**Background**

A manufacturer with many machining and welding cells wants robots to load parts and carry light tools. It will install 300 a year, run them around the clock and repair them with its own fitters. It needs a floor-mounted, six-axis industrial robot arm. The control cabinet, with 200 V three-phase drives, is bought separately.

**Goals**

- Carry 10 kg at a nominal reach of 1,480 mm (±5 mm), from the upright axis to the wrist centre. The load's centre may lie 80 mm in front of the tool face and 60 mm off its axis.
- Turn the three main axes at 130°/s or more and the three wrist axes at 200°/s or more, reaching full speed within 0.25 s at full reach.
- Swing at least 300° about the base, bend the wrist at least 110° each way and turn the tool at least 300° each way.
- Repeat a position within ±0.1 mm.
- Let a fitter change any drive motor without separating the arm's links, and reset its zero on the spot with hand tools.

**Constraints**

- The tool face follows ISO 9409-1-40-4-M6.
- The tool end must enter 450 mm into a machine opening 200 mm wide and high.
- The base fits in 460 × 560 mm of floor, before the cabinet's plugs. The robot weighs no more than 185 kg.
- Tool air at 6 bar must reach the elbow. No loose cables may hang on the side that faces the machine.
- The arm holds its pose when power fails, and knows its position after a year switched off.
- If the control fails, the base swing must still be stopped mechanically, at the cost of a cheap part at most.
- Workshop dust and oil mist; no washdown, spray painting or explosive air.
- A middle-priced product: repair cost counts as much as purchase price.

**Design reasoning**

**What 10 kg at full stretch asks**

The links set the reach: the shoulder axis sits 175 mm ahead of the upright axis, the upper arm is 550 mm, and the wrist centre lies 745 mm along and 120 mm above the elbow axis. Stretched out, that gives 175 + 550 + 755 = 1,480 mm.

I estimate 16 kg for the upper arm, 19 for the elbow, 11 for the forearm and 2 for the wrist. With the load 1.51 m from the shoulder, the weight asks 9.81 × (16×0.25 + 19×0.6 + 11×1.0 + 2×1.36 + 10×1.51) = 434 N m. A start to 148°/s in 0.2 s is 12.9 rad/s², which on about 46 kg m² adds 590 N m. The shoulder therefore needs roughly 1,000 N m in a start, the base 830 and the elbow 340, or 450 when it has to hold against the shoulder's start.

**One upper arm, on one side, without a balancer**

A balancing spring would relieve the shoulder, but it adds a wearing part. A reducer rated 600 N m holds the 434 N m alone, so I leave the spring out.

A fork round the elbow would load the upper arm evenly, but needs a second bearing and a wider turret. A single arm lies 135 mm beside the load, which twists it with 42 × 9.81 × 0.135 = 56 N m. A closed box carries that easily. At 141 × 63 mm with 7 mm walls, its worst corner sees 1,000 N m ÷ 90 cm³ + 680 N m ÷ 54 cm³ = 24 MPa when shoulder and base start together. At the 40 and 50 mm holes in its inner face, fatigue has to be worked out; elsewhere stiffness and castability set the wall, not strength.

**A base with a way through its middle**

A motor on the upright axis would be simplest, but all the leads must pass there. So the 1.5 kW motor stands 96 mm behind the axis. A 24-tooth pinion drives a 72-tooth wheel on a hollow 36:1 cycloidal reducer, 108:1 in all. A steel tube of 46 mm bore carries the lines through.

The mechanical stop is a 24 mm pin of soft S355 in the turntable. The polyurethane bush round it meets a lug in the base at 167°, 2° past the working range. The pin yields at 355 × 24³/6 ÷ 30 mm = 27 kN. The lug is 76 mm long, 28 mm thick and loaded 17 mm above its root, so it then sees only about 46 MPa. The pin is the part that gets changed. Its socket is in ductile iron, because grey iron could crack there.

**Shoulder and elbow**

Each motor lies on its joint axis behind a 121:1 cycloidal reducer with built-in main bearings: 1.5 kW at the shoulder, 1 kW at the elbow. This is short and has no extra gears, but it closes the axis to cables.

The arm is held to the shoulder output by friction: ten M12 × 55 kN × 0.033 m × 0.15 = 2,700 N m, against a peak of 1,500. Eight M8 at the elbow hold 950 N m against 612. A bare M12 head would press on cast aluminium with 495 MPa, so a 4 mm steel ring lies under each set of screws. One dowel in a slot clocks each joint while the pilot centres it.

**A forearm for a 200 mm opening**

A motor placed directly on the wrist's bend axis would reach 56 + 96 = 152 mm from the middle. I move both wrist motors back, 290 and 175 mm behind the bend axis, and lay them across the forearm with toothed belts under side covers. The forearm is then 174 mm wide and 97 high.

The bend axis has an 80:1 strain-wave reducer. The tool axis is driven through a bevel shaft, two mitre gears and another 80:1 unit, so no lead crosses the wrist. The forearm's roll uses a hollow 50:1 reducer behind a 24:36 belt; the wrist's leads pass through it.

**Torque and speed, axis by axis**

Rated and peak torques are the lesser of what reducer and motor give. The base has 490 and 1,225 N m, the shoulder 600 and 1,500, the elbow 245 and 612.

At the wrist, the load's lever is √(205² + 60²) = 214 mm. That is 21 N m, or 22 with the wrist's own weight. Roll gives 33 N m rated and bend 24. The tool axis needs 98 × 0.06 = 5.9 N m and has 10.

The shoulder and elbow motors turn at 148/6 × 121 = 2,985 rpm, under their 3,000. The roll reducer's bearing is rated 580 N m against an estimated 400 in a hard start.

**Making 300 a year**

This number does not pay for die-casting tools, and hollow links milled from solid would waste most of the metal. So the links are cored sand castings, with draft, machining stock and windows that hold the cores.

- Base and turret are grey iron: they sit near the upright axis, where weight costs little torque.
- Upper arm, elbow, forearm and wrist are A356, heat-treated to T6. The caps and side covers are also cast A356.
- The base gears are hobbed and case-hardened 16MnCr5.
- Shafts, the roll joint's clamping ring and the tool flange are turned C45; the forearm hub, the wrist's ring and the pulleys are turned 6061.
- Lids, brackets and motor plates are laser-cut sheet, and gaskets are cut from NBR.

Motors, reducers, belts, mitre gears, bearings, seals and connectors are bought.

**Leads that twist and bend**

Twelve motor leads, an air hose and two earth wires rise through the base. Each has about 0.5 m to twist in: 165° over 0.5 m is 330° a metre, within the leads' 360. Past shoulder and elbow the lines that go on run in two 20 mm sleeves, looping on the side away from the machine. The wrist leads are clamped 0.5 m from the elbow's bulkhead, for 350° a metre.

**Building and mending**

The base is bolted to a stand that is open underneath. Reducer, turntable, turret, upper arm, elbow, forearm and wrist follow in that order. The harness is fed down from the motors, and the covers close last.

The base motor lifts out through a roof hatch; the others lie under caps or side covers. A 4 mm gauge laid in paired notches, or holes at the wrist bend, restores zero. The arm must be propped before a shoulder or elbow motor comes out, since its brake leaves with it. A prop can slip or be forgotten, so both joints need a steel lock that bolts across them, the shoulder's for more than 434 N m, and a warning on the motor's cap to fit it first. The pose for the change, and the lock's seats and threads on the castings, have to be worked out. Those motors also close the grease space, so some grease is lost.

**Check against the brief**

- Payload and reach: met; 1,479 mm with the shoulder at its 88° limit.
- Load offset: met; 22 of 24 N m at the bend axis, the tightest place.
- Speed: met, 148 and 222°/s against 130 and 200. Full speed within 0.25 s: missed at the shoulder when it lifts the load at its farthest offset. The load then pulls with 10 × (9.81 + 1.51 × 10.3) = 254 N on 214 mm, which with the wrist's own mass makes about 57 N m at the bend axis, against a peak of 51. A ramp of 0.4 s asks about 44 N m and stays within it. To reach 0.25 s the bend axis needs a larger reducer, with a peak well above 57 N m; its room in the fork and its added weight have to be worked out. The other axes, starting one at a time, stay below the peak torques on paper; to be tested, after a check of the motors' torque near 3,000 rpm.
- Ranges: met; 330° at the base (300 asked), ±125° bend (110), ±360° tool (300).
- Repeatability: to be tested, once the reducers' lost motion is specified; 0.1 mm at full reach is 14 arc seconds.
- Motor change: met at the base and the three wrist axes; missed at shoulder and elbow, where it is safe only once their locks exist. Zero: met.
- Tool face: met, four M6 on 40 mm, a 25 mm recess and a 6 mm dowel hole. The flange is 58 mm across at the back, to reach round the reducer's 50 mm output. A tool that centres on the rim would not fit over that, as the standard has 50, so the front 7 mm are turned down to 50 mm. The zero notch lies in the shoulder behind them.
- Machine opening: met, at most 174 × 97 mm in 200 × 200, for the 450 mm behind the tool face.
- Floor space: met, 410 × 503 mm in 460 × 560.
- Mass: the budget is 150 kg but my estimate by groups is 164; under 185, to be weighed.
- Air and cable side: met; a 6 mm hose reaches the elbow. The loops reach about 300 mm from the robot's middle on the far side and can snag there, so the buyer must still be asked to keep it clear.
- Holding the pose: every motor has a spring brake; to be tested.
- Position memory: met on paper; 2 × 3.4 Ah ÷ 0.3 mA is 2.6 years.
- Base stop: to be tested by a crash at full speed. The pin's 27 kN × 0.15 m = 4,100 N m is five times a start's, so the load on the roll reducer's bearing must be calculated first.
- Dust and oil mist: the covers over motors, belts and leads have gaskets or sealant, and every joint has a seal or relies on the one in its reducer. The two cover plates on the upper arm have none, but lie over dry screw pockets; to be tested.
- Round-the-clock running: not shown; the lives of reducers, belts and leads depend on the buyer's cycle and must be calculated.
- Cost: not costed; purchase and repair both must be before release.

Known weak spots:

- Only the base has a hard stop; the other five ranges rest on the controller. If it fails, shoulder or elbow can drive the arm past its range onto a fitter, so these two need buffered stops, sized from their crash energy. Where the castings can bear the blow has to be worked out too.
- Changing the roll belt means parting the wrist couplings and setting three zeros again.
- Replacing a lead in the base means lifting the robot off its floor. A stand open underneath would spare that; the buyer has yet to be asked about both repairs.
- The shoulder's steel ring presses on the casting with 550 kN ÷ 2,990 mm² = 184 MPa, at or above the yield of sand-cast A356-T6, so the screw tension must come down: 40 kN each gives 134 MPa and still holds 1,980 N m against 1,500. It must be rechecked on the first units.
- Small voids may form in the turret's shoulder wall, the upper arm and the forearm; the first castings get sectioned.

**An arm that can still come down on its fitter**

The model that follows lacks four changes asked for above. The locks and the stops at the shoulder and elbow joints, and the lower screw tension, hold up the release of any robot; the larger reducer at the bend axis holds up delivery to the buyer.

design.py (build123d, millimetres) builds the pieces and their assembly, and ends with product, the parts list, where each made piece names the folder of its shop programs. Its other words: bodies: what moves as one, the first standing still; joins: how the copies of a body hold; joints: a tree, each at 0 in the pose drawn; flexible: thin and springy; couples: gears, screws, belts and cables; cables: drawn only; order: each copy with the way it comes from, and how far; show: about six seconds of the product at work; stands: false if it is held, hung or bolted down; mounted: what a wall, door or bench holds; yearly: how many are made in a year; spec: the ratings, loads, sizes and flows of such a product; drives: what moves each axis; tools: tool points with their payload; unit: two parts of one bought reducer or screw. Part 1 of 5:

FILE: design.py
"""Six-axis industrial robot arm: 10 kg at a reach of 1480 mm, cabled inside its links, with a loop at shoulder and elbow."""

import math
from bisect import bisect
from collections import namedtuple
from functools import cache
from itertools import accumulate

from build123d import *


# ---------------------------------------------------------------- axes
J2_X, J2_Z = 175, 318
ARM_LENGTH, ARM_LEAN = 550, 41
J4_RISE, FOREARM_LENGTH, FLANGE_X = 120, 745, 125
J3_X = J2_X - ARM_LENGTH * math.sin(math.radians(ARM_LEAN))
J3_Z = J2_Z + ARM_LENGTH * math.cos(math.radians(ARM_LEAN))
J4_Z, J5_X = J3_Z + J4_RISE, J3_X + FOREARM_LENGTH

# ---------------------------------------------------------------- shop sizes
STOCK, END_STOCK, DRAFT, LEAST_DRAFT, LEAD, GASKET_T, GASKET_GAP = 2.5, 3.5, 1.5, 1.1, 0.5, 1, 0.8
PLAY, WIDE_PLAY, TIGHT, LIGHT, PRESS = 0.03, 0.1, 0.02, 0.01, 0.06  # on the diameter: pilots, the J4 spigots, bearing seats, small bearings, the cable tube
PITCH = {3: 0.5, 4: 0.7, 5: 0.8, 6: 1, 8: 1.25, 10: 1.5, 12: 1.75, 14: 2, 16: 2}
TAP_DRILL = {3: 2.5, 4: 3.3, 5: 4.2, 6: 5, 8: 6.8, 10: 8.5, 12: 10.2, 14: 12, 16: 14}
CLEAR = {3: 3.4, 4: 4.5, 5: 5.5, 6: 6.6, 8: 9, 10: 11, 12: 13.5, 14: 15.5}
SLOT_FLOAT = 0.5  # what a dowel's slot leaves each way along the line to the pilot, or to the other dowel
COUNTERBORE = {3: 6.5, 4: 8, 5: 10, 6: 11, 8: 15, 10: 18, 14: 24}

# ---------------------------------------------------------------- base (z from the floor)
PLATE, PLATE_T, PLATE_R = 410, 20, 18
ANCHOR_D, ANCHOR_X, ANCHOR_Y, LIFTING_X = 14, 177, 178, 147
DATUM_X, DATUM_W, DATUM_DEEP = -33, 28, 2
DRUM_R, DRUM_H = 194, 142
BOX_X, BOX_W, BOX_H = -291, 170, 124
DRUM_WALL, BOX_WALL, DECK_Z, DECK_TOP, PEDESTAL_R, RIB_T = 10, 8, 26, 37, 96, 8
BOX_FRONT, BOX_REAR_WALL, WINDOW_W, WINDOW_H = -135, 10, 126, 84
PANEL_T, PANEL_W, PANEL_H = 3, 164, 118
SOCKET_Y, SOCKET_WALL, SOCKET_PAD_END = 94, 18, -172  # the land on the box's far side
POWER_AT, POWER_CUT, POWER_HOLES = (-234, 50), (82, 35), (103, 32)  # Han 16 B bulkhead housing
SIGNAL_X, SIGNAL_Z, SIGNAL_D, SIGNAL_HOLES, UNION_OFFSET = -240, 98, 28, 32, 35  # round socket, size 28, between the air union and the J1 drain port
LUG_R, LUG_W, LUG_TOP, LUG_ROOT_R = 108, 28, 57, 5  # J1 stop, met at 167 degrees by the end of the pin
DRUM_SEAL, DRAIN_Y, DRAIN_Z, DRAIN_DROP = (360, 375, 7), 38, 32, 13  # the wiper under the turret's foot, the J1 grease outlet
UNION_HEX, UNION_STEM, DRAIN_PORT_H = 19.6, 14, 12  # across the corners, length of the thread, height of the drain port
FLOOR_D, FLOOR_CIRCLE, FLOOR_Z = 390, 380, 5  # the cover under the cable way
EARTH_AT, EARTH_BOSS = (-248, -45, 88), (15, 18)  # the earth screw in the box; width and length of its boss

# ---------------------------------------------------------------- turret
FOOT_Z, FOOT_TOP, FOOT_STEP_R, TABLE_TOP = 143, 158, DRUM_SEAL[0] / 2, 138
FOOT_SCREW = (86, 133)
PORT_Z, PORT_Y, PORT_BOSS_R, PORT_D = 205, 140, 49, 50
NICHE = [(-114, 166, 8), (-62, 166, 8), (-62, 208, 8), (-104, 226, 8), (-114, 221, 8)]
NICHE_Y = 100
SHOULDER_R, SHOULDER_NEAR, SHOULDER_FAR = 100, -72, 70
# x, lowest z, highest z, half width, fullness
HOOD = [(-172, -30, 330, 36, 5), (-169, -36, 336, 62, 5), (-159, -40, 340, 86, 5), (-135, -45, 345, 105, 5), (-95, -55, 355, 117, 5), (-45, -70, 370, 122, 4.6),
        (10, -65, 385, 108, 4.2), (50, 20, 392, 86, 4), (90, 112, 392, 68, 4), (128, 162, 394, 64, 4), (165, 204, 400, 64, 4), (190, 236, 398, 62, 4)]
HOOD_ROOM = [(-164, -24, 324, 56, 5), (-160, -28, 328, 68, 5), (-151, -32, 332, 83, 5), (-131, -38, 338, 98, 5), (-94, -47, 347, 109, 5), (-45, -62, 362, 114, 4.6),
             (8, -57, 377, 100, 4.2), (46, 26, 384, 79, 4), (85, 119, 382, 61, 4), (122, 168, 382, 56, 4), (150, 200, 386, 55, 4)]
ROOF_Z, ROOF_SLOPE, ROOF_STOCK, ROOF_WALL, ROOF_EDGE = 332, 17, 4.5, 8, 6  # the machined land: its height on J1, and what stands above and below it
# The hatch over the J1 motor, measured up the roof from J1: half of the opening, half of the lid, the screws, the end of the land.
HATCH, LID = [(-168.5, 53, 5), (-153, 68, 5), (-11, 68, 5)], [(-176, 48, 14), (-150, 85, 16), (3, 85, 6)]
LID_XS, LID_Y, LAND_END = (-138, -73, -8), 77, 4
OUTLET, OUTLET_Y, OUTLET_ROOT, OUTLET_WALL, GLAND_BOSS_R, GLAND_D = (38, 285), 120, 55, 12, 33, 40  # harness outlet on the far side: x and z, its face, the y where its boss starts

# ---------------------------------------------------------------- upper arm (x along it from J2, z outward from its inner face)
ARM_Y, ARM_PARTING, ARM_WALL = -102, 20, 7
HUB2_R, HUB2_T, HUB3_R, HUB3_T = 96, 48, 73, 40
# x, front edge, back edge, inner face, outer face, fullness
ARM_ROWS = [(15, -85, 88, 3, 56, 5), (45, -79, 87, 3, 62, 5), (75, -69, 85, 3, 65, 5), (115, -61, 83, 3, 66, 5), (280, -60, 81, 3, 66, 5),
            (400, -64, 79, 3, 66, 5), (460, -67, 75, 3, 64, 5), (505, -67, 68, 3, 58, 5), (545, -63, 63, 3, 52, 5)]
DISH2, DISH3 = (82, 118), (66, 175)  # the scoops round the hubs: radius of the flat, radius at the rim
PAD_XS, PAD_YS = (137, 349), (-24, 52)
ARM_GLAND_XS, ARM_GLAND_Y, HAND_HOLE = (215, 395), 8, (305, -12)
CLIP_SPOTS = [(240, -30), (432, -48)]
ARM_EARTH_SPOT, ARM_EARTH_Z = (305, -21), 46  # inside, under the hand hole
DISC_D, COVER_T, COVER_HALF, COVER_R = 100, 2, 46, 94
COVER_TOP = [(40, -46, 5), (36, -25, 16), (76, 3, 8), (84, 23, 9), (42, 46, 12)]

# ---------------------------------------------------------------- elbow (x forward and z up from J3)
BARREL_R, ELBOW_REAR, ELBOW_FRONT, ELBOW_WALL = 75, -92, 158, 7
BULGE_Y, BULGE_ZS, BULGE_R, BELLY_R = -88, (124, 158), 26, 50
# x, y of the bulge's corners, z of the belly's centre
ELBOW_ROWS = [(-125, -88, 95), (-84, -88, 95), (-62, -88, 88), (-35, -88, 55), (0, -88, 18), (30, -87, 6), (62, -70, 8), (100, -42, 33), (126, -24, 64),
              (144, -17, 89), (156, -15, 95), (190, -15, 95)]
ELBOW_BOSS_R, CHEEK_Y, SEAT3_Y, ELBOW_FAR = 75, -73, -76, 78
ELBOW_PORTS = [(-68, 68, 22), (67, 68, 25)]  # x, z, diameter
PLUG_HEADS = (28, 35)
SLOT_X, SLOT_Z, SLOT_SIZE = -14, 109, (40, 6)
TOP_BOSS_XS, TOP_BOSS_R, TOP_BOSS_Z = (-58, 118), 16, 204
TOP_BOSS_T = 20  # the bosses go on inside the wall, so that their holes stay blind
INLET, INLET_END, AIR_PORT = (88, 78), 64, (108, 132)  # harness inlet, the y where its leads part, and tool air on the far side
ELBOW_HATCH, ELBOW_HATCH_AT, ELBOW_HATCH_RIM = (90, 60), (-10, 126), 12  # on the far side, over the J4 plugs and the wrist couplings
ELBOW_EARTH_SPOTS = [(47, 0), (-47, 0)]  # beside the J3 motor, under its cap
CAP_ROWS, CAP_WALL = [(0, 0, -88), (22, 3, -87), (40, 7, -80), (52, 12, -68), (58, 19, -58)], 4.5  # depth, inset, y of the bulge's corners
RING_D, RING_L = 150, 58

# ---------------------------------------------------------------- forearm and wrist (x forward from J5)
HUB_D, HUB_T, NECK_FLANGE_T = 142, 12, 12
NECK_X = ELBOW_FRONT + RING_L + 1 + HUB_T - FOREARM_LENGTH
NECK_R, NECK_END, NECK_END_R, FLUTE_R, FLUTE_Y, FLUTE_Z = 67, -334, 43, 55, 24, 6
FORK_REAR, FORK_REAR_R, FORK_R, FORK_Y = -332, 47, 45, 56
GAP_Y, GAP_X, FORK_BOSS_Y, FORK_WALL = 47, -95, 37, 6
SIDE_COVER_H, SIDE_COVER_WALL, SIDE_COVER_EDGE = 30, 4, 13
PLUG_WINDOW, PLUG_WINDOW_OFFSET, FOREARM_EARTH_X = (50, 44), -32, -262  # under the covers, opposite each wrist motor
WRIST_R, WRIST_BOSS_R, WRIST_Y, NOSE_D, NOSE_FACE, WRIST_RING_T = 43, 35, 34, 90, 81, 10
TOOL_D, TOOL_T = 58, 15

# ---------------------------------------------------------------- bought drive units (z along the axis, 0 on the mounting face)
Motor = namedtuple("Motor", "square flange pilot pilot_h circle screw body stator brake encoder_d length shaft shaft_l key")
MAIN_MOTOR = Motor(130, 12, 110, 6, 145, 8, 120, 88, 114, 70, 146, 19, 31, 6)  # 1.5 kW
ELBOW_MOTOR = Motor(80, 9, 70, 3, 90, 6, 78, 92, 118, 60, 140, 19, 31, 6)  # 1 kW
WRIST_MOTOR = Motor(60, 7, 50, 3, 70, 4, 59, 52, 74, 36, 96, 11, 19.5, 4)  # 200 W
Reducer = namedtuple("Reducer", "flange flange_t pilot rear front output output_z circle count screw out_circle out_count out_screw")
J2_REDUCER = Reducer(184, 18, 150, 29, 27, 130, 36, 168, 16, 8, 66, 10, 12)
J3_REDUCER = Reducer(133, 14, 106, 27, 23, 92, 32, 120, 12, 6, 66, 8, 8)  # cycloidal
J4_REDUCER = Reducer(142, 12, 116, 12, 42, 86, 54, 132, 12, 6, 70, 8, 6)  # hollow strain wave, size 32
J5_REDUCER = Reducer(70, 6, 56, 18, 6, 46, -25, 63, 8, 3, 32, 6, 4)  # flat strain wave, size 20
J6_REDUCER = Reducer(72, 7, 58, 26, 28, 50, 32, 65, 6, 3, 40, 4, 4)
J1_HUB_D, J1_HUB_Z, J1_HUB_TOP, J1_PILOT, J1_FLANGE, J1_FLANGE_TOP = 176, 42, 102, 190, 222, 84  # hollow cycloidal reducer
J1_HUB_CIRCLE, J1_CASE_CIRCLE, GREASE_WAY = 130, 206, 20  # the last runs through the J2 and J3 outputs
J1_INPUT_D, J1_BORE, J1_RATIO, J2_RATIO, J3_RATIO, J4_RATIO, J5_RATIO, J6_RATIO = 86, 54, 36, 121, 121, 50, 80, 80
MOTOR_CORD, MOTOR_GROOVE, HUB_O_RING = 1.5, (2.1, 1.15), 155  # O-rings: cord and groove (width, depth) at the motors, bore under the J1 hub
RUN_GAP, SLEEVE_D, SLEEVE_END, PILOT_L, KEY_PROUD = 0.6, 34, 50, 12, {6: 2.5, 4: 1.5}

# ---------------------------------------------------------------- J1 drive
MODULE, WHEEL_TEETH, PINION_TEETH, BACKLASH = 2, 72, 24, 0.1
J1_MOTOR_X = -MODULE * (WHEEL_TEETH + PINION_TEETH) / 2
WHEEL_Z, WHEEL_T, WHEEL_BORE, PINION_T, PINION_HUB, PINION_L = 108, 14, 60, 16, 34, 24.5
TABLE_D, TABLE_T, TABLE_HUB_R, TABLE_ROOF, PINION_ROOM = 350, 15, 115, 125, 56
TUBE_D, TUBE_SEAT, TUBE_BORE, TUBE_Z, TUBE_TOP, TUBE_SEAL = 52, 50, 46, 33, 142, (50, 65, 8)
# The stop pin is soft steel: it bends before the lug can break, and is changed after a crash.
STOP_R, STOP_D, STOP_SOCKET, STOP_OUT, STOP_BOSS, BUFFER_D, BUFFER_H = 150, 24, 36, 40, (148, 8, 24), 38, 38

# ---------------------------------------------------------------- J2 and J3 drives
J2_MOTOR_Y, J2_ROOM_R, J2_GREASE_DEPTH, J3_MOTOR_Y, J3_ROOM_R, J3_GREASE_DEPTH = -20, 87, 32, -26, 61, 30
SHOULDER_CAP, ELBOW_CAP = (98, 84, 63), (73, 62, 43)  # flange radius, cup radius, height
SHOULDER_CAP_CIRCLE, ELBOW_CAP_CIRCLE = 187.5, 136.5
MOTOR_CAP_WALL, MOTOR_CAP_FLANGE = 5, 8
POCKET2, POCKET3, POST_D = (88, 26), (88, 22), 14  # screw pockets in the hubs: diameter, height of the floor
SOLID2_R, SOLID3_R = 70, 62  # the solid middles of the hubs
# The output screws bear on steel rings. By friction alone J2 holds 2700 N m (55 kN a screw) and J3 950 N m (24 kN); a dowel clocks each on its pilot.
HUB_SEAT_DEEP, THRUST_RING, HUB_RELIEF, HUB_OUTLET_R = 6, (44, 87, 4), (36, 11), 12.5  # the relief under each post leads old grease to two outlets
OUTPUT_O_RING, OUTPUT_GROOVE = (42, 2), (41, 46.4, 1.5)  # round each relief, it keeps the grease from the screws and the friction face; the groove's bore, outside and depth

# ---------------------------------------------------------------- belt drives, HTD 5M, 9 wide
BELT_PITCH, BELT_W, BELT_BACK, PITCH_LINE, GROOVE_W, GROOVE_DEEP = 5, 9, 1.6, 0.57, 3.2, 2.2
PULLEY_TEETH, J4_PULLEY_TEETH, TEETH_W, FLANGE_T, FLANGE_PROUD, PULLEY_Z, PULLEY_STUB = 24, 36, 11, 1.5, 3, 6, 16
J4_MOTOR, J5_MOTOR_X, J6_MOTOR_X = (-62.5, 135), -290, -175  # for belts of 280, 700 and 470
MOTOR_PLATE_T, MOTOR_WINDOW, SLOT_TRAVEL = 4, (68, 64), 4
WRIST_SLOTS, J4_SLOTS = (42, 20), (9, 37)

# ---------------------------------------------------------------- J4 drive
BULKHEAD_T, FRONT_WALL_T, J4_PILOT_L, J4_BODY_D, RING_GAP, RING_ROOM, RING_SEAL = 12, 22, 5, 118, 0.4, 112, (95, 115, 8)
J4_BEARING, SHAFT_D, SHAFT_BORE, SHAFT_FLAT, SHAFT_SOCKET, J4_INPUT_D, J4_INPUT_REAR = (35, 47, 7), 38, 30, 1, 16, 47, 38
J4_HUB_D, GUARD_D, GUARD_SEAT, GUARD_BORE, GUARD_REAR, CABLE_WAY = 47, 27, 26, 24, -114, (52, 24)
SHAFT_GUARD_D, SHAFT_GUARD_BORE, J4_COLLAR_L = 54, 51, 14  # the standing tube round the J4 shaft, and its seat on the reducer
HUB_BOSS_L, HUB_SPIGOT, HUB_SPIGOT_L = 10, 90, 4
NECK_CIRCLE, NECK_ANGLES, NECK_SEAT, NECK_CUTTER = 124, (18, 36, 54), 11, (40, 8, 76)  # the spot faces: cutter, width, radius of its path

# ---------------------------------------------------------------- wrist drives
WRIST_BEARING, BEVEL_BEARING, CARRIER_WAY = (40, 52, 7), (12, 24, 6), 20
# The mitre gears' grease is shut in by lip seals on the bevel shaft and on the carrier's nose, an O-ring on the J6 reducer, and bonded seals under the J5 output screws.
BEVEL_SEAL, WRIST_SEAL, SEAL_LEAD, BONDED_SEAL = (15, 24, 5), (40, 52, 5), 1.5, (4.5, 7, 1)
J6_BODY_D, J6_LAND_L, J6_O_RING_Z = 54, 13, -17  # the reducer's rear, and the land that its O-ring seals on
BEARING_FLOAT, WAVE_ROOM, WAVE_WASHER = 0.5, 1, (20, 23.6, 0.25, 1.4)  # the washer: bore, outside, strip, free height
BEVEL_MODULE, BEVEL_TEETH, BEVEL_FACE, BEVEL_MOUNT, BEVEL_HUB, BEVEL_BORE, BEVEL_STUB, BEVEL_SCREW_Z = 1.5, 20, 7, 26, 22, 10, 13, 22
WRIST_FLOOR, WRIST_WAY, NOSE_CIRCLE, NOSE_ANGLES, NOSE_BORE_L = 24, 48, 81, (-11, 11, 90, 169, 191, 270), 12
TOOL_CIRCLE, TOOL_RECESS, TOOL_RECESS_L, TOOL_DOWEL, TOOL_PILOT_L = 40, 25, 6, 6, 3  # ISO 9409-1-40-4-M6
TOOL_RIM_D, TOOL_RIM_L = 50, 7  # the front of the flange, on which a tool may centre
SIDE_SCREW_XS, SIDE_SCREW_INSET, SIDE_SCREW_SEAT, CAP_SCREW_SEAT = (-232, -99), 4.7, 17, 22

# ---------------------------------------------------------------- encoder backup, on the box panel
CELL_D, CELL_L, CELL_PITCH, CELL_Z, CELL_AT, HOLDER_T, HOLDER_W, HOLDER_SPAN = 17, 50.5, 22, 10.5, (-28, 0), 2, 24, 27
BOARD, BOARD_AT, BOARD_HOLES, STANDOFF_L, STANDOFF_D = (44, 70, 1.6), (34, 0), (18, 31), 8, 4.2

# ---------------------------------------------------------------- harness
HOSE_D, HOSE_OFFSET, HOSE_LIFT = 6, 17, 4.5
EARTH_D, BARREL_D, BARREL_XS, TERMINAL_T = 3.6, 5.5, (9, 19), 1  # earth wires and their ring terminals
LEAD_D = {1: (10, 5.5), 2: (10, 5.5), 3: (8, 5.5), 4: (7, 5.5), 5: (7, 5.5), 6: (7, 5.5)}  # power and brake lead, encoder lead
# Where each line lies in the cable tube: its distance from the middle, and its angle.
LEAD_RADII = {1: (15.3, 15.3), 2: (15.3, 15.3), 3: (0, 9), 4: (10.5, 9), 5: (10.5, 9), 6: (10.5, 9)}
LEAD_ANGLES = {1: (-67.5, -112.5), 2: (67.5, 112.5), 3: (0, 315), 4: (0, 45), 5: (135, 90), 6: (225, 270)}
HOSE_LAY, EARTH_LAYS = (10, 180), ((13.5, 27), (13.5, -27))
WRIST_PLACES, WRIST_EARTH_PLACE = {5: ((4, 4.2), (3.3, -3)), 6: ((-4, 4.2), (-3.3, -3))}, (0, -7.5)  # y and z of the lines through J4
COMB_X, COMB, COMB_SCREW_Y, COMB_WEB, COMB_SLIT = -126, (12, 146, 14), 67, 1.5, 0.8  # under the deck; each slit's share of its lead
TUBE_BUSH, GUARD_BUSH, BUSH_L = (41, 49, 2.5), (21, 29, 3.5), 8  # the liners in the ends of the J1 and J4 tubes: bore, and the rounded lip's diameter and height
BRACKET_Y, BRACKET, BRACKET_HOLES, LEAD_CLAMP, LEAD_CLAMP_XS = 88, (30, 38, 82, 3), (8, 26), (36, 16, 18), (9.5, -8)  # behind the turret's ports
# From the turret to the elbow the lines run as two bunches side by side, power and signals, each in a sleeve of its own where it loops.
JACKET_D, GLAND_FLANGE, GLAND_NECK, GLAND_CIRCLE, GROMMET_HEAD = 20, (64, 5), (26, 24), 55, 46  # the sleeves and their glands
GLAND_TURNS, LOOP_R, SHOULDER_LOOP_Y = (90, 90, 90, 0), 85, 290  # which way the power bunch lies in each gland
POWER_LAY = {3: (-4.8, 0), 4: (4.4, 0), 5: (0.3, 6.1), 6: (0.3, -6.1)}  # from the middle of its sleeve
SIGNAL_LAY_R, SIGNAL_ANGLES = 6.2, {3: 60, 4: -60, 5: 120, 6: -120}  # round one earth wire, between the hose and the other
COUPLING_DS, COUPLING_L, TIE_PITCH, TIE = (20, 16), 64, 40, (4.8, 1.3)  # where the wrist's leads part from the harness: power, encoders
# The wrist's lines are clamped on the forearm's hub, 0.5 m from the bulkhead's grommet: J4 twists them by 350 degrees a metre at most.
WRIST_CLAMP, WRIST_CLAMP_BORE, WRIST_CLAMP_SCREWS, WRIST_CLAMP_Z = (50, 18, 30), 22, 33, 85  # DIN 3015-1 size 3: a half's length, height and width
INSERT_SQUEEZE, INSERT_COLLAR, WRIST_BRACKET_T, WRIST_BRACKET_FOOT, WRIST_BRACKET_HOLES = 1, (27, 2), 3, (17, 36), (11, 30)
CELL_PLUG_X, CELL_PLUG_YS, BACKUP_PLUG_X = -14, (14, -14), 14

# ---------------------------------------------------------------- zero marks: a 4 mm gauge lies in both notches of a joint, or at J5 in both holes
# With the upper arm upright and the forearm level, the six pairs line up.
ZERO_W, ZERO_RUN_OUT, ZERO_RADII, J5_ZERO_R, J6_ZERO_RADII = 4, 17, {1: 190, 2: 92.5, 3: 68.5, 4: 68}, 31.5, (42, 26)
J1_ZERO_ANGLE, J6_ZERO_ANGLE = -82, 45


# ================================================================ helpers
def polar(r, angle, at=(0, 0)):
    return at[0] + r * math.cos(math.radians(angle)), at[1] + r * math.sin(math.radians(angle))


def ring(d, count, start=0, at=(0, 0)):
    return [polar(d / 2, start + 360 * k / count, at) for k in range(count)]


def corners(x, y, at=(0, 0)):
    return [(at[0] + i * x, at[1] + j * y) for i, j in ((1, 1), (-1, 1), (-1, -1), (1, -1))]


def top(z, x=0, y=0):
    return Plane((x, y, z), (1, 0, 0), (0, 0, 1))


def under(z, x=0, y=0):
    return Plane((x, y, z), (1, 0, 0), (0, 0, -1))


def near(y, x=0, z=0):
    return Plane((x, y, z), (1, 0, 0), (0, -1, 0))


def far(y, x=0, z=0):
    return Plane((x, y, z), (1, 0, 0), (0, 1, 0))


def front(x, y=0, z=0):
    return Plane((x, y, z), (0, 1, 0), (1, 0, 0))


def rear(x, y=0, z=0):
    return Plane((x, y, z), (0, 1, 0), (-1, 0, 0))


def flipped(spots):
    """The same spots as seen from the opposite face."""
    return [(x, -y, *rest) for x, y, *rest in spots]


def polygon(points):
    """A face through corners (x, y) or (x, y, corner radius)."""
    face = Face(Wire.make_polygon([p[:2] for p in points]))
    for x, y, *radius in points:
        if radius:
            face = face.fillet_2d(radius[0], [face.vertices().sort_by_distance((x, y, 0))[0]])
    return face if face.normal_at().Z > 0 else -face


def hull(circles, inset=0):
    """The face inside a band round circles (x, y, r), which are listed anticlockwise."""
    pairs = list(zip(circles, [*circles[1:], circles[0]]))
    normals = [math.degrees(math.atan2(b[1] - a[1], b[0] - a[0]) - math.acos((a[2] - b[2]) / math.dist(a[:2], b[:2]))) for a, b in pairs]
    edges = []
    for (a, b), before, after in zip(pairs, [normals[-1], *normals], normals):
        arc = [polar(a[2] - inset, t, a) for t in (before, before + (after - before) % 360 / 2, after)]
        edges += [Edge.make_three_point_arc(*arc), Edge.make_line(arc[2], polar(b[2] - inset, after, b))]
    return Face(Wire(edges))


def oblong(w, h, r, at=(0, 0)):
    return hull([(*p, r) for p in corners(w / 2 - r, h / 2 - r, at)])


def circle(d, at=(0, 0)):
    return Face(Wire.make_circle(d / 2, top(0, *at)))


def turned(profile, plane=Plane.XY, mode=Mode.ADD):
    """Revolves a profile of (radius, height) about the plane's normal."""
    return revolve(plane * (Plane.XZ * polygon(profile)), Axis(plane.origin, plane.z_dir), mode=mode)


def prism(outline, plane, height, mode=Mode.ADD, taper=0):
    return extrude(plane * outline, height, dir=plane.z_dir, taper=taper, mode=mode)


def pad(outline, plane, height, edge=0, mode=Mode.ADD, draft=DRAFT):
    """A drafted boss or pocket of a casting, with a rounded top edge."""
    with BuildPart() as boss:
        extrude(outline, height, dir=(0, 0, 1), taper=draft)
        if edge:
            fillet(boss.faces().sort_by(Axis.Z)[-1].edges(), edge)
    return add(plane * boss.part, mode=mode)


def lean(height):
    return height * math.tan(math.radians(DRAFT))


def eased(rows, count, sizes=slice(None)):
    """Rows at even steps, on curves that pass through the given ones and never overshoot them."""
    steps = [math.hypot(b[0] - a[0], max(abs(v - u) for u, v in zip(a[1:][sizes], b[1:][sizes]))) for a, b in zip(rows, rows[1:])]
    rates = [[(v - u) / h for u, v in zip(a, b)] for a, b, h in zip(rows, rows[1:], steps)]
    slopes = [rates[0], *([2 * p * q / (p + q) if p * q > 0 else 0 for p, q in zip(a, b)] for a, b in zip(rates, rates[1:])), rates[-1]]
    out = []
    for i in range(count):
        s, k = i * sum(steps) / (count - 1), 0
        while k < len(steps) - 1 and s > steps[k]:
            s, k = s - steps[k], k + 1
        t, h = s / steps[k], steps[k]
        out.append([(1 + 2 * t) * (1 - t) ** 2 * a + t * (1 - t) ** 2 * h * p + t * t * (3 - 2 * t) * b + t * t * (t - 1) * h * q
                    for a, b, p, q in zip(rows[k], rows[k + 1], slopes[k], slopes[k + 1])])
    return out


def oval(x, y0, y1, z0, z1, fullness, mid):
    """A section across X: y0 to y1 wide at the parting, z = mid, and drafted from there to z0 and z1."""
    y, half, edges = (y0 + y1) / 2, (y1 - y0) / 2, []
    for high in (z1 - mid, z0 - mid):
        drawn_in = 1.5 * lean(abs(high))
        turns = [k * math.pi / 400 for k in range(401)]
        rise = [abs(math.sin(t)) ** (2 / fullness) if 0 < k < 400 else 0 for k, t in enumerate(turns)]
        fine = [Vector(x, y + (half - drawn_in * r) * math.copysign(abs(math.cos(t)) ** (2 / fullness), math.cos(t)), mid + high * r) for t, r in zip(turns, rise)]
        run = [0, *accumulate((b - a).length for a, b in zip(fine, fine[1:]))]
        spots = [(bisect(run, s := run[-1] * k / 16) - 1, s) for k in range(1, 16)]
        points = [fine[0], *(fine[i] + (fine[i + 1] - fine[i]) * ((s - run[i]) / (run[i + 1] - run[i])) for i, s in spots), fine[-1]]
        ways = [Vector(0, -drawn_in, way * high).normalized() * (run[-1] / 16) for way in (1, -1)]
        edges.append(Edge.make_spline(points, ways, parameters=list(range(17)), scale=False))
    return Wire(edges)


def elbow_section(x, bulge_y, belly_z, inset=0):
    """The barrel round J4, drawn out sideways over the J4 motor and down to J3."""
    def reach(circles, angle):
        return min(max(y * math.cos(t) + z * math.sin(t) + r - inset for y, z, r in circles) / math.cos(t - angle)
                   for t in (angle + math.radians(k) for k in range(-66, 67, 3)))

    barrel = (0, 0, BARREL_R)
    bulge = [barrel, *((bulge_y, z - J4_RISE, BULGE_R) for z in BULGE_ZS)]
    belly = [barrel, (0, belly_z - J4_RISE, BELLY_R)]
    angles = [90 + 7.5 * k for k in range(48)]
    points = [polar(max(reach(bulge, math.radians(a)), reach(belly, math.radians(a))), a, (0, J4_RISE)) for a in angles]
    return Wire([Edge.make_spline([Vector(x, y, z) for y, z in points], periodic=True, parameters=list(range(49)))])


# A group of holes in a face. Kinds: tap, tap through, clear (for a screw of size d, sunk by sink), drill, ream.
Holes = namedtuple("Holes", "face spots d depth kind sink", defaults=("tap", 0))
# A bore in a face, as steps of (diameter, depth), with a lead-in at its mouth.
Seat = namedtuple("Seat", "face steps")
# A zero notch in the rim of a face: the radius of its floor, its angle, and how far it runs along the axis.
Notch = namedtuple("Notch", "face radius angle depth")
# A dowel's slot in a face. It points at the pilot or dowel that centres the piece, so it only keeps the piece from turning.
PinSlot = namedtuple("PinSlot", "face spot d depth toward", defaults=((0, 0),))
UP = (Align.CENTER, Align.CENTER, Align.MIN)


def drilled(*groups):
    tools = []
    for holes in groups:
        steps = [(COUNTERBORE[holes.d], holes.sink)] if holes.sink else []
        steps.append((CLEAR[holes.d] if holes.kind == "clear" else holes.d, holes.depth))
        if holes.kind == "tap":
            steps.append((TAP_DRILL[holes.d], holes.depth + 3 * PITCH[holes.d]))
        tool = stepped(steps, 0)
        tools += [holes.face.location * Pos(x, y) * tool for x, y in holes.spots]
    add(tools, mode=Mode.SUBTRACT)


def bored(*seats):
    add([face.location * stepped(steps, LEAD) for face, steps in seats], mode=Mode.SUBTRACT)


def stepped(steps, lead):
    """What a stepped hole takes away, below z = 0."""
    profile, above = [(0, 0), (steps[0][0] / 2 + lead, 0)] if lead else [(0, 0)], lead
    for d, depth in steps:
        profile += [(d / 2, -above), (d / 2, -depth)]
        above = depth
    return Solid.revolve(Plane.XZ * polygon([*profile, (0, -above)]), 360, Axis.Z)


def faced(*planes):
    for plane in planes:
        split(bisect_by=plane, keep=Keep.BOTTOM)


def drafted(*faces):
    """Slopes faces that stand across a parting at y = 0 away from it."""
    faced(*(Plane(face.origin, z_dir=face.z_dir + Vector(0, side * math.tan(math.radians(LEAST_DRAFT)), 0)) for face in faces for side in (1, -1)))


def motor_seat(motor, depth=None):
    """The steps of a motor's seat: the groove of its O-ring, and its pilot."""
    return [(motor.pilot + 2 * MOTOR_GROOVE[0], MOTOR_GROOVE[1]), (motor.pilot, depth or motor.pilot_h + 0.5)]


def spot_faced(face, outline, height=2 * STOCK):
    prism(outline, face, height, Mode.SUBTRACT)


def keyway(shaft, width, plane, length):
    reach = shaft / 2 + KEY_PROUD[width] + 0.3
    prism(polygon(corners(reach / 2, width / 2, (reach / 2, 0))), plane, length, Mode.SUBTRACT)


def slot(a, b, width):
    return hull([(*a, width / 2), (*b, width / 2)])


def notch_ends(notch):
    return [polar(notch.radius + out, notch.angle) for out in (ZERO_RUN_OUT, ZERO_W / 2)]


def notched(*notches):
    for notch in notches:
        prism(slot(*notch_ends(notch), ZERO_W), notch.face, -notch.depth, Mode.SUBTRACT)


def pin_slot_outline(pin):
    angle = math.degrees(math.atan2(pin.toward[1] - pin.spot[1], pin.toward[0] - pin.spot[0]))
    return slot(*(polar(side * SLOT_FLOAT, angle, pin.spot) for side in (1, -1)), pin.d + PLAY)


def slot_over(dowel, face):
    """The slot in the face that lies on a reducer's dowel."""
    return PinSlot(face, *flipped(dowel.spots), dowel.d, dowel.depth + 1)


def slotted(*pins):
    for pin in pins:
        prism(pin_slot_outline(pin), pin.face, -pin.depth, Mode.SUBTRACT)


def places(frame, holes, lift=0):
    """Where the screws of a group of holes stand: on the face, in their counterbores, or lifted by what they hold."""
    return [frame * holes.face.location * Pos(x, y, lift - holes.sink) for x, y in holes.spots]


def involute(radius, pitch_radius, teeth, thinning):
    """Half the angle that a 20 degree tooth takes up at a radius."""
    base = pitch_radius * math.cos(math.radians(20))
    roll = math.acos(min(base / radius, 1))
    return math.degrees(math.pi / 2 / teeth - thinning / 2 / pitch_radius + math.tan(math.radians(20)) - math.radians(20) - math.tan(roll) + roll)


def toothed(teeth, flank):
    """A wheel's outline from one flank, given as (radius, half angle) from root to tip."""
    edges = []
    for k in range(teeth):
        middle = 360 * k / teeth
        rising, falling = [polar(r, middle - a) for r, a in flank], [polar(r, middle + a) for r, a in flank[::-1]]
        edges += [Edge.make_spline([Vector(p) for p in rising]), Edge.make_line(rising[-1], falling[0]), Edge.make_spline([Vector(p) for p in falling]),
                  Edge.make_line(falling[-1], polar(flank[0][0], middle + 360 / teeth - flank[0][1]))]
    return Face(Wire(edges))


def spur(teeth):
    pitch = MODULE * teeth / 2
    return toothed(teeth, [(r, involute(r, pitch, teeth, BACKLASH)) for r in (pitch + MODULE * k for k in (-1.25, -0.8, -0.4, 0, 0.5, 1))])


def pulley_radius(teeth):
    return teeth * BELT_PITCH / (2 * math.pi) - PITCH_LINE


def grooved(teeth, plane):
    """The round-bottomed grooves of a toothed pulley."""
    inner = pulley_radius(teeth) - GROOVE_DEEP + GROOVE_W / 2
    with BuildSketch(mode=Mode.PRIVATE) as grooves:
        with PolarLocations(inner + 2, teeth):
            SlotCenterToCenter(4, GROOVE_W)
    prism(grooves.sketch, plane, TEETH_W, Mode.SUBTRACT)


# ================================================================ machined faces, seats and holes
PANEL_X, BOX_Z = BOX_X - GASKET_GAP, BOX_H / 2
PANEL_SPOTS = [(y, z) for y in (-73, 0, 73) for z in (-50, 50)]
ANCHORS = Holes(under(0), corners(ANCHOR_X, ANCHOR_Y), ANCHOR_D, PLATE_T + 1, "drill")
LIFTING_TAPS = Holes(under(0), corners(LIFTING_X, ANCHOR_Y), 16, PLATE_T + 1, "tap through")  # threads for eyebolts, which the M12 anchors pass
J1_SEAT = Seat(top(J1_HUB_Z + 4), [(J1_HUB_D, 4)])
TUBE_HOLE = Seat(top(J1_HUB_Z), [(TUBE_SEAT, J1_HUB_Z - DECK_Z)])
J1_HUB_TAPS = Holes(top(J1_HUB_Z), ring(J1_HUB_CIRCLE, 9), 10, J1_HUB_Z - DECK_Z + 1, "tap through")
J1_HUB_DOWEL = Holes(under(J1_HUB_Z), [polar(J1_HUB_CIRCLE / 2, -20)], 8, 8, "ream")  # in the reducer's hub
BASE_SLOT = slot_over(J1_HUB_DOWEL, J1_HUB_TAPS.face)
DRUM_SEAL_SEAT = Seat(top(DRUM_H), [DRUM_SEAL[1:]])
DRAIN_TAP = Holes(under(DRAIN_Z, 0, DRAIN_Y), [(0, 0)], 8, J1_HUB_Z - DRAIN_Z + 1, "tap through")
COMB_TAPS = Holes(under(DECK_Z, COMB_X), [(0, COMB_SCREW_Y), (0, -COMB_SCREW_Y)], 5, DECK_TOP - DECK_Z + 1, "tap through")
BASE_ZERO = Notch(top(DRUM_H), ZERO_RADII[1], J1_ZERO_ANGLE, 10)
PANEL_TAPS = Holes(rear(BOX_X, 0, BOX_Z), PANEL_SPOTS, 5, BOX_REAR_WALL + 1, "tap through")
POWER_FACE, SIGNAL_FACE = far(SOCKET_Y, *POWER_AT), far(SOCKET_Y, SIGNAL_X, SIGNAL_Z)
SOCKET_TAPS = Holes(POWER_FACE, corners(POWER_HOLES[0] / 2, POWER_HOLES[1] / 2), 4, 10)
SIGNAL_TAPS = Holes(SIGNAL_FACE, corners(SIGNAL_HOLES / 2, SIGNAL_HOLES / 2), 3, 7)
UNION_TAPS = Holes(SIGNAL_FACE, [(UNION_OFFSET, 0), (-UNION_OFFSET, 0)], 12, SOCKET_WALL + 2, "tap through")
FLOOR_TAPS = Holes(under(FLOOR_Z), ring(FLOOR_CIRCLE, 6, 30), 4, 8)
EARTH_TAP = Holes(rear(*EARTH_AT), [(0, 0)], 5, 11)

J1_CASE_SEAT = Seat(under(J1_FLANGE_TOP), [(J1_PILOT, 18)])
J1_MOTOR_SEAT = Seat(top(TABLE_TOP, J1_MOTOR_X), [*motor_seat(MAIN_MOTOR), (PINION_ROOM, TABLE_TOP - WHEEL_Z + 4)])
TUBE_SEAL_SEAT = Seat(top(TABLE_TOP), [(TUBE_SEAL[1], TUBE_SEAL[2]), (J1_BORE + 2, TABLE_TOP - TABLE_ROOF + 1)])
J1_CASE_HOLES = Holes(top(TABLE_TOP), [p for p in ring(J1_CASE_CIRCLE, 12, 15) if p[0] > -90], 8, TABLE_TOP - J1_FLANGE_TOP, "clear", 10)
J1_MOTOR_TAPS = Holes(top(TABLE_TOP, J1_MOTOR_X), ring(MAIN_MOTOR.circle, 4, 45), 8, TABLE_T + 1, "tap through")
FOOT_TAPS = Holes(top(TABLE_TOP), corners(*FOOT_SCREW), 14, TABLE_T + 8, "tap through")
FOOT_DOWELS = [(140, -75), (-35, 150)]
TABLE_DOWELS = Holes(top(TABLE_TOP), FOOT_DOWELS, 10, TABLE_T + 1, "ream")
J1_CASE_DOWEL = Holes(top(J1_FLANGE_TOP), [(J1_CASE_CIRCLE / 2, 0)], 8, 8, "ream")  # in the reducer's case
TABLE_SLOT = slot_over(J1_CASE_DOWEL, J1_CASE_SEAT.face)
STOP_SEAT = Seat(under(J1_FLANGE_TOP, -STOP_R), [(STOP_D, STOP_SOCKET)])
STOP_TAP = Holes(rear(-STOP_BOSS[0] - STOP_BOSS[2], 0, J1_FLANGE_TOP + STOP_SOCKET / 2), [(0, 0)], 8, STOP_D / 2, "tap through")  # reached through the box
BRACKET_TAPS = Holes(top(TABLE_TOP), corners(BRACKET_HOLES[0], BRACKET_Y - BRACKET_HOLES[1]), 5, 7)
J1_GREASE = Holes(top(TABLE_TOP), [(-22, -42), (-22, 42)], 8, TABLE_TOP - TABLE_ROOF + 1, "tap through")  # inlet and vent, under the hatch
WHEEL_HOLES = Holes(top(WHEEL_T), ring(74, 6, 30), 5, WHEEL_T, "clear", 5.5)
PINION_TAP = Holes(far(PINION_HUB / 2, 0, (PINION_T + PINION_L) / 2), [(0, 0)], 4, PINION_HUB / 2, "tap through")

J2_FACE, J2_BACK = near(SHOULDER_NEAR, J2_X, J2_Z), far(SHOULDER_FAR, J2_X, J2_Z)
FOOT_HOLES = Holes(under(TABLE_TOP), corners(*FOOT_SCREW), 14, FOOT_TOP - TABLE_TOP + 1, "clear")
TURRET_DOWEL = Holes(under(TABLE_TOP), flipped(FOOT_DOWELS[:1]), TABLE_DOWELS.d, 11, "ream")
TURRET_SLOT = PinSlot(TURRET_DOWEL.face, flipped(FOOT_DOWELS)[1], TURRET_DOWEL.d, TURRET_DOWEL.depth, *TURRET_DOWEL.spots)
J2_SEAT = Seat(J2_FACE, [(J2_REDUCER.pilot, PILOT_L + 1)])
J2_CASE_TAPS = Holes(J2_FACE, ring(J2_REDUCER.circle, J2_REDUCER.count, 180 / J2_REDUCER.count), 8, 20)
J2_MOTOR_SEAT = Seat(far(J2_MOTOR_Y, J2_X, J2_Z), motor_seat(MAIN_MOTOR, J2_MOTOR_Y - SHOULDER_NEAR - J2_GREASE_DEPTH + 1))  # right through its wall, in line with the reducer's seat
J2_MOTOR_TAPS = Holes(J2_MOTOR_SEAT.face, ring(MAIN_MOTOR.circle, 4, 45), 8, 13)
SHOULDER_CAP_TAPS = Holes(J2_BACK, ring(SHOULDER_CAP_CIRCLE, 6), 4, 10)
PORT_SEATS = [Seat(side(y, 0, PORT_Z), [(PORT_D, 45)]) for side, y in ((near, -PORT_Y), (far, PORT_Y))]
ROOF = Plane((0, 0, ROOF_Z), *((x, 0, z) for x, z in (polar(1, ROOF_SLOPE), polar(1, ROOF_SLOPE + 90))))
LID_TAPS = Holes(ROOF, [(x, side * LID_Y) for x in LID_XS for side in (1, -1)], 4, ROOF_WALL + 1, "tap through")
OUTLET_SEAT = Seat(far(OUTLET_Y, *OUTLET), [(GLAND_D, OUTLET_WALL + 1)])
TURRET_ZEROS = Notch(under(FOOT_Z), ZERO_RADII[1], -J1_ZERO_ANGLE, 10), Notch(J2_FACE, ZERO_RADII[2], 0, 8)


def gland_taps(seat):
    return Holes(seat.face, ring(GLAND_CIRCLE, 4, 45), 4, 9)


def grease_holes(face, radius, depth, angles):
    """Inlet and vent, which run radially into the cavity on a reducer's motor side; the old grease leaves through the arm's hub."""
    return [Holes(Plane(face.from_local_coords((*polar(radius, a), -22)), face.z_dir, face.x_dir.rotate(Axis((0, 0, 0), face.z_dir), a)), [(0, 0)], 8, depth, "tap through") for a in angles]


J2_GREASE = grease_holes(J2_FACE, SHOULDER_R, 30, (-45, 112.5))

J2_OUT_SEAT, J3_OUT_SEAT = (Seat(under(0, x), [(reducer.output, HUB_SEAT_DEEP)]) for x, reducer in ((0, J2_REDUCER), (ARM_LENGTH, J3_REDUCER)))
J2_OUT_HOLES = Holes(under(HUB_SEAT_DEEP), ring(J2_REDUCER.out_circle, J2_REDUCER.out_count), J2_REDUCER.out_screw, POCKET2[1] - HUB_SEAT_DEEP, "clear")
J3_OUT_HOLES = Holes(under(HUB_SEAT_DEEP, ARM_LENGTH), ring(J3_REDUCER.out_circle, J3_REDUCER.out_count), J3_REDUCER.out_screw, POCKET3[1] - HUB_SEAT_DEEP, "clear")
J2_DOWEL = Holes(top(J2_REDUCER.output_z), [polar(52, -18)], 10, 12, "ream")  # in the reducer's output
J3_DOWEL = Holes(top(J3_REDUCER.output_z), [polar(36, -22.5)], 8, 10, "ream")  # in the reducer's output
ARM_SLOTS = slot_over(J2_DOWEL, J2_OUT_HOLES.face), slot_over(J3_DOWEL, J3_OUT_HOLES.face)
OUTPUT_FACES, OUTPUT_GROOVE_OUTLINE = (J2_OUT_HOLES.face, J3_OUT_HOLES.face), circle(OUTPUT_GROOVE[1]) - circle(OUTPUT_GROOVE[0])
POCKET_FLOORS = top(POCKET2[1]), top(POCKET3[1], ARM_LENGTH)
HUB_OUTLETS = [Holes(floor, ring(2 * HUB_OUTLET_R, 2, 90), 8, floor.origin.Z - HUB_RELIEF[1], "tap through") for floor in POCKET_FLOORS]
ARM_ZEROS = Notch(J2_OUT_SEAT.face, ZERO_RADII[2], 90, 10), Notch(J3_OUT_SEAT.face, ZERO_RADII[3], -90, 10)
COVER_Z, DISC_Z = HUB2_T - COVER_T, HUB3_T - COVER_T
COVER_TAP, DISC_TAP = Holes(top(COVER_Z), [(0, 0)], 6, 13), Holes(top(DISC_Z, ARM_LENGTH), [(0, 0)], 6, 13)
PAD_TAPS = Holes(top(66), [(x, y) for x in PAD_XS for y in PAD_YS], 8, 19, "tap through")
ARM_GLAND_SEATS = [Seat(under(0, x, ARM_GLAND_Y), [(GLAND_D, 13)]) for x in ARM_GLAND_XS]
ARM_GLAND_TAPS = [gland_taps(seat)._replace(depth=12, kind="tap through") for seat in ARM_GLAND_SEATS]
HAND_HOLE_SEAT = Seat(under(0, *HAND_HOLE), [(PORT_D, 14)])
CLIP_TAPS = Holes(under(0), flipped(CLIP_SPOTS), 4, 9)
ARM_EARTH_TAP = Holes(under(ARM_EARTH_Z, *ARM_EARTH_SPOT), [(0, 0)], 5, 11)

J3_FACE, J3_BACK = near(SEAT3_Y), far(ELBOW_FAR)
RING_FACE, BULKHEAD = front(ELBOW_FRONT, 0, J4_RISE), rear(ELBOW_REAR, 0, J4_RISE)
J4_MOTOR_FACE = rear(ELBOW_REAR, *J4_MOTOR)
J3_SEAT = Seat(J3_FACE, [(J3_REDUCER.pilot, PILOT_L + 1)])
J3_CASE_TAPS = Holes(J3_FACE, ring(J3_REDUCER.circle, J3_REDUCER.count, 180 / J3_REDUCER.count), 6, 14)
J3_MOTOR_SEAT = Seat(far(J3_MOTOR_Y), motor_seat(ELBOW_MOTOR, J3_MOTOR_Y - SEAT3_Y - J3_GREASE_DEPTH + 1))  # right through its wall
J3_MOTOR_TAPS = Holes(J3_MOTOR_SEAT.face, ring(ELBOW_MOTOR.circle, 4, 45), 6, J3_MOTOR_SEAT.steps[-1][1], "tap through")
ELBOW_CAP_TAPS = Holes(J3_BACK, ring(ELBOW_CAP_CIRCLE, 4), 4, 10)
J3_GREASE = grease_holes(J3_FACE, ELBOW_BOSS_R, 26, (-90, -150))
ELBOW_PORT_HOLES = [Holes(near(CHEEK_Y - 3), [(x, z)], d, 13, "drill") for x, z, d in ELBOW_PORTS]

PLUG_SEATS = [near(CHEEK_Y + 1.6, x, z) for x, z, _ in ELBOW_PORTS]  # spot-faced
INLET_SEAT = Seat(far(ELBOW_FAR, *INLET), [(GLAND_D, 42)])
AIR_TAP = Holes(far(ELBOW_FAR, *AIR_PORT), [(0, 0)], 12, 16, "tap through")
ELBOW_HATCH_FACE = far(ELBOW_FAR, *ELBOW_HATCH_AT)
ELBOW_LID_TAPS = Holes(ELBOW_HATCH_FACE, corners(*((size + ELBOW_HATCH_RIM) / 2 for size in ELBOW_HATCH)), 4, 8)
ELBOW_EARTH_TAPS = Holes(J3_MOTOR_SEAT.face, ELBOW_EARTH_SPOTS, 5, 11)
ELBOW_ZERO = Notch(J3_FACE, ZERO_RADII[3], 180, 6)
TOP_TAPS = Holes(top(TOP_BOSS_Z), [(x, 0) for x in TOP_BOSS_XS], 8, 10)
RING_SEAT_BORE = Seat(RING_FACE, [(J4_REDUCER.pilot, J4_PILOT_L + 1)])
RING_TAPS = Holes(RING_FACE, ring(J4_REDUCER.circle, J4_REDUCER.count, 15), J4_REDUCER.screw, 16)
J4_DOWEL = Holes(top(J4_REDUCER.flange_t), [(0, J4_REDUCER.circle / 2)], 5, J4_REDUCER.flange_t, "ream")  # through the reducer's flange
J4_DOWEL_PROUD = 6  # on each side of the flange
ELBOW_SLOT = PinSlot(RING_FACE, *J4_DOWEL.spots, J4_DOWEL.d, J4_DOWEL_PROUD + 1)
J4_BEARING_SEAT = Seat(BULKHEAD, [(J4_BEARING[1] - TIGHT, BULKHEAD_T + 1)])  # right through, in line with the reducer's seat; the bearing stops on the shaft's shoulder
BULKHEAD_FIXING = Holes(BULKHEAD, [polar(40, a) for a in (-100, -50, 50, 100)], 6, BULKHEAD_T + 1, "clear")  # they hold the housing down while both J4 seats are bored
CABLE_HOLE = Holes(BULKHEAD, [(CABLE_WAY[0], 0)], CABLE_WAY[1], BULKHEAD_T + 1, "drill")
J4_PLATE_TAPS = Holes(J4_MOTOR_FACE, corners(*J4_SLOTS), 4, 10)
CAP_SPOTS = [(BULGE_Y - BULGE_R + 6, -8), *(polar(BARREL_R - 6, a) for a in (-105, -35, 35, 105))]
REAR_CAP_TAPS = Holes(BULKHEAD, CAP_SPOTS, 4, 8.5)
REAR_CAP_HOLES = Holes(under(0), flipped(CAP_SPOTS), 4, CAP_SCREW_SEAT + 1, "clear")

RING_HOLES = Holes(top(RING_L), RING_TAPS.spots, J4_REDUCER.screw, RING_L - J4_REDUCER.flange_t, "clear", 7)
RING_SLOT = PinSlot(under(J4_REDUCER.flange_t), *flipped(J4_DOWEL.spots), J4_DOWEL.d, J4_DOWEL_PROUD + 1)
RING_ZERO, HUB_ZERO = Notch(top(RING_L), ZERO_RADII[4], 0, 8), Notch(top(HUB_T), ZERO_RADII[4], 0, HUB_T + 0.5)
HUB_SEAT_Z = J4_REDUCER.output_z - RING_L - 1
HUB_HOLES = Holes(top(HUB_T + HUB_SPIGOT_L), ring(J4_REDUCER.out_circle, J4_REDUCER.out_count), J4_REDUCER.out_screw, HUB_T + HUB_SPIGOT_L - HUB_SEAT_Z, "clear", 7)
HUB_DOWEL = Holes(HUB_HOLES.face, [polar(J4_REDUCER.out_circle / 2, 22.5)], 5, HUB_HOLES.depth, "ream")
WRIST_BRACKET_TAPS = Holes(HUB_HOLES.face, [(side * WRIST_BRACKET_HOLES[0], -WRIST_BRACKET_HOLES[1]) for side in (1, -1)], 4, 9)
HUB_NECK_DOWEL = Holes(top(HUB_T), [(0, NECK_CIRCLE / 2)], 5, HUB_T, "ream")
NECK_SPOTS = [polar(NECK_CIRCLE / 2, middle + side * a) for middle in (0, 180) for side in (1, -1) for a in NECK_ANGLES]
HUB_TAPS = Holes(top(HUB_T), NECK_SPOTS, 6, HUB_T, "tap through")
J4_PULLEY_L = 2 * FLANGE_T + PULLEY_Z + TEETH_W
J4_PULLEY_TAP = Holes(front(J4_HUB_D / 2, 0, 4.5), [(0, 0)], 4, J4_HUB_D / 2, "tap through")
SHAFT_L = ELBOW_FRONT - J4_INPUT_REAR + SHAFT_SOCKET - ELBOW_REAR + J4_PULLEY_L
SHAFT_FLATS = [(J4_PULLEY_L - 9, J4_PULLEY_L - 1), (SHAFT_L - 14, SHAFT_L - 6)]

NECK_SEAT_BORE = Seat(rear(NECK_X), [(HUB_SPIGOT, HUB_SPIGOT_L + 1)])
NECK_HOLES = Holes(rear(NECK_X), NECK_SPOTS, 6, NECK_SEAT + 1, "clear")
NECK_DOWEL = Holes(rear(NECK_X), flipped(HUB_NECK_DOWEL.spots), 5, 7, "ream")
FORK_SIDES = near(-FORK_Y), far(FORK_Y)
FORK_SEATS = [Seat(side, [(J5_REDUCER.pilot, FORK_Y - FORK_BOSS_Y + 1)]) for side in FORK_SIDES]
FORK_TAPS = [Holes(side, ring(J5_REDUCER.circle, J5_REDUCER.count, 22.5), 3, 8) for side in FORK_SIDES]
SIDE_SPOTS = [(FORK_R - SIDE_SCREW_INSET, 0), (FORK_REAR - FORK_REAR_R + SIDE_SCREW_INSET, 0),
              *((x, side * (FORK_R + (FORK_REAR_R - FORK_R) * x / FORK_REAR - SIDE_SCREW_INSET)) for x in SIDE_SCREW_XS for side in (1, -1))]
SIDE_TAPS = [Holes(side, SIDE_SPOTS, 4, 9) for side in FORK_SIDES]
SIDE_HOLES = Holes(under(0), SIDE_SPOTS, 4, SIDE_SCREW_SEAT + 1, "clear")
WRIST_MOTOR_FACES = near(-FORK_Y, J5_MOTOR_X), far(FORK_Y, J6_MOTOR_X)
WRIST_PLATE_TAPS = [Holes(face, corners(*WRIST_SLOTS), 4, 10, "tap through") for face in WRIST_MOTOR_FACES]
PLUG_WINDOW_FACES = far(FORK_Y, J5_MOTOR_X + PLUG_WINDOW_OFFSET), near(-FORK_Y, J6_MOTOR_X + PLUG_WINDOW_OFFSET)
FOREARM_EARTH_TAP = Holes(far(FORK_Y, FOREARM_EARTH_X), [(0, 0)], 5, 10, "tap through")
FORK_ZERO = Holes(FORK_SIDES[1], [(J5_ZERO_R, 0)], ZERO_W, FORK_Y - FORK_BOSS_Y + 1, "ream")
MOTOR_PLATE_TAPS = Holes(top(MOTOR_PLATE_T), ring(WRIST_MOTOR.circle, 4, 45), 4, MOTOR_PLATE_T, "tap through")

J5_OUT_SEAT = Seat(near(-WRIST_Y), [(J5_REDUCER.output, WRIST_Y - FORK_Y - J5_REDUCER.output_z)])
J5_OUT_HOLES = Holes(near(-WRIST_Y), ring(J5_REDUCER.out_circle, J5_REDUCER.out_count), 4, WRIST_Y - WRIST_FLOOR + 1, "clear")
J5_DOWEL = Holes(J5_OUT_HOLES.face, [polar(J5_REDUCER.out_circle / 2, 30)], 4, 7, "ream")  # blind, so that no grease gets through
WRIST_ZERO = Holes(far(WRIST_Y), FORK_ZERO.spots, ZERO_W, 6, "ream")
WRIST_GREASE = [Holes(face, [(0, 0)], 6, WRIST_R - WRIST_WAY / 2 + 1, "tap through") for face in (top(WRIST_R), rear(2 - WRIST_R))]  # for the mitre gears
WRIST_BEARING_Y = WRIST_Y - WRIST_SEAL[2] - WRIST_BEARING[2]
WRIST_BEARING_SEAT = Seat(far(WRIST_Y), [(WRIST_BEARING[1] - TIGHT, WRIST_Y - WRIST_BEARING_Y), (WRIST_WAY, WRIST_Y + WRIST_FLOOR)])  # the seal and the bearing, then the gears' room
NOSE_SEAT = Seat(front(NOSE_FACE), [(J6_REDUCER.flange, NOSE_BORE_L)])
NOSE_LAND = Seat(front(NOSE_FACE - NOSE_BORE_L), [(J6_BODY_D + WIDE_PLAY, J6_LAND_L)])
NOSE_TAPS = Holes(front(NOSE_FACE), [polar(NOSE_CIRCLE / 2, a) for a in NOSE_ANGLES], 4, 12)
WRIST_RING_HOLES = Holes(top(WRIST_RING_T), NOSE_TAPS.spots, 4, WRIST_RING_T, "clear")
NOSE_DOWEL = Holes(front(NOSE_FACE), [polar(NOSE_CIRCLE / 2, 135)], 4, 5, "ream")
WRIST_RING_DOWEL = Holes(under(0), flipped(NOSE_DOWEL.spots), 4, 6, "ream")
WRIST_RING_ZERO, TOOL_ZERO = Notch(under(0), J6_ZERO_RADII[0], -J6_ZERO_ANGLE, 5), Notch(top(TOOL_T - TOOL_RIM_L), J6_ZERO_RADII[1], J6_ZERO_ANGLE, 4)
J6_CASE_TAPS = Holes(under(0), ring(J6_REDUCER.circle, J6_REDUCER.count), 3, 6.5)
CARRIER_HOLES = Holes(top(J5_REDUCER.flange_t), FORK_TAPS[1].spots, 3, J5_REDUCER.flange_t, "clear")
CARRIER_ZERO = Holes(CARRIER_HOLES.face, FORK_ZERO.spots, 5, J5_REDUCER.flange_t, "tap through")  # plugged but for setting the zero
CARRIER_NOSE, BEVEL_SEAL_Z = WRIST_BEARING_Y - FORK_Y, BEVEL_MOUNT + 1 - FORK_Y
BEVEL_BEARING_Z = BEVEL_SEAL_Z + BEVEL_SEAL[2]
BEVEL_SHAFT_END = FORK_Y + WRIST_MOTOR.shaft_l
BEVEL_KEY = (FORK_Y + PULLEY_Z + 1.5, FORK_Y + PULLEY_Z + 11.5)
TOOL_HOLES = Holes(top(TOOL_T), [polar(J6_REDUCER.out_circle / 2, a) for a in (-17, 17, 163, 197)], 4, TOOL_T, "clear", 4.5)
TOOL_TAPS = Holes(top(TOOL_T), ring(TOOL_CIRCLE, 4, 45), 6, TOOL_T - TOOL_PILOT_L, "tap through")
TOOL_DOWEL_HOLE = Holes(top(TOOL_T), [(0, TOOL_CIRCLE / 2)], TOOL_DOWEL, TOOL_T - TOOL_PILOT_L, "ream")
FLANGE_DOWEL = Holes(under(TOOL_PILOT_L), [(0, J6_REDUCER.out_circle / 2)], 4, 5, "ream")

HOLDER_TAPS = Holes(top(PANEL_T), [(CELL_AT[0] + side * HOLDER_SPAN, CELL_AT[1]) for side in (1, -1)], 3, PANEL_T, "tap through")
STANDOFF_HOLES = Holes(top(PANEL_T), corners(*BOARD_HOLES, BOARD_AT), STANDOFF_D, PANEL_T, "drill")
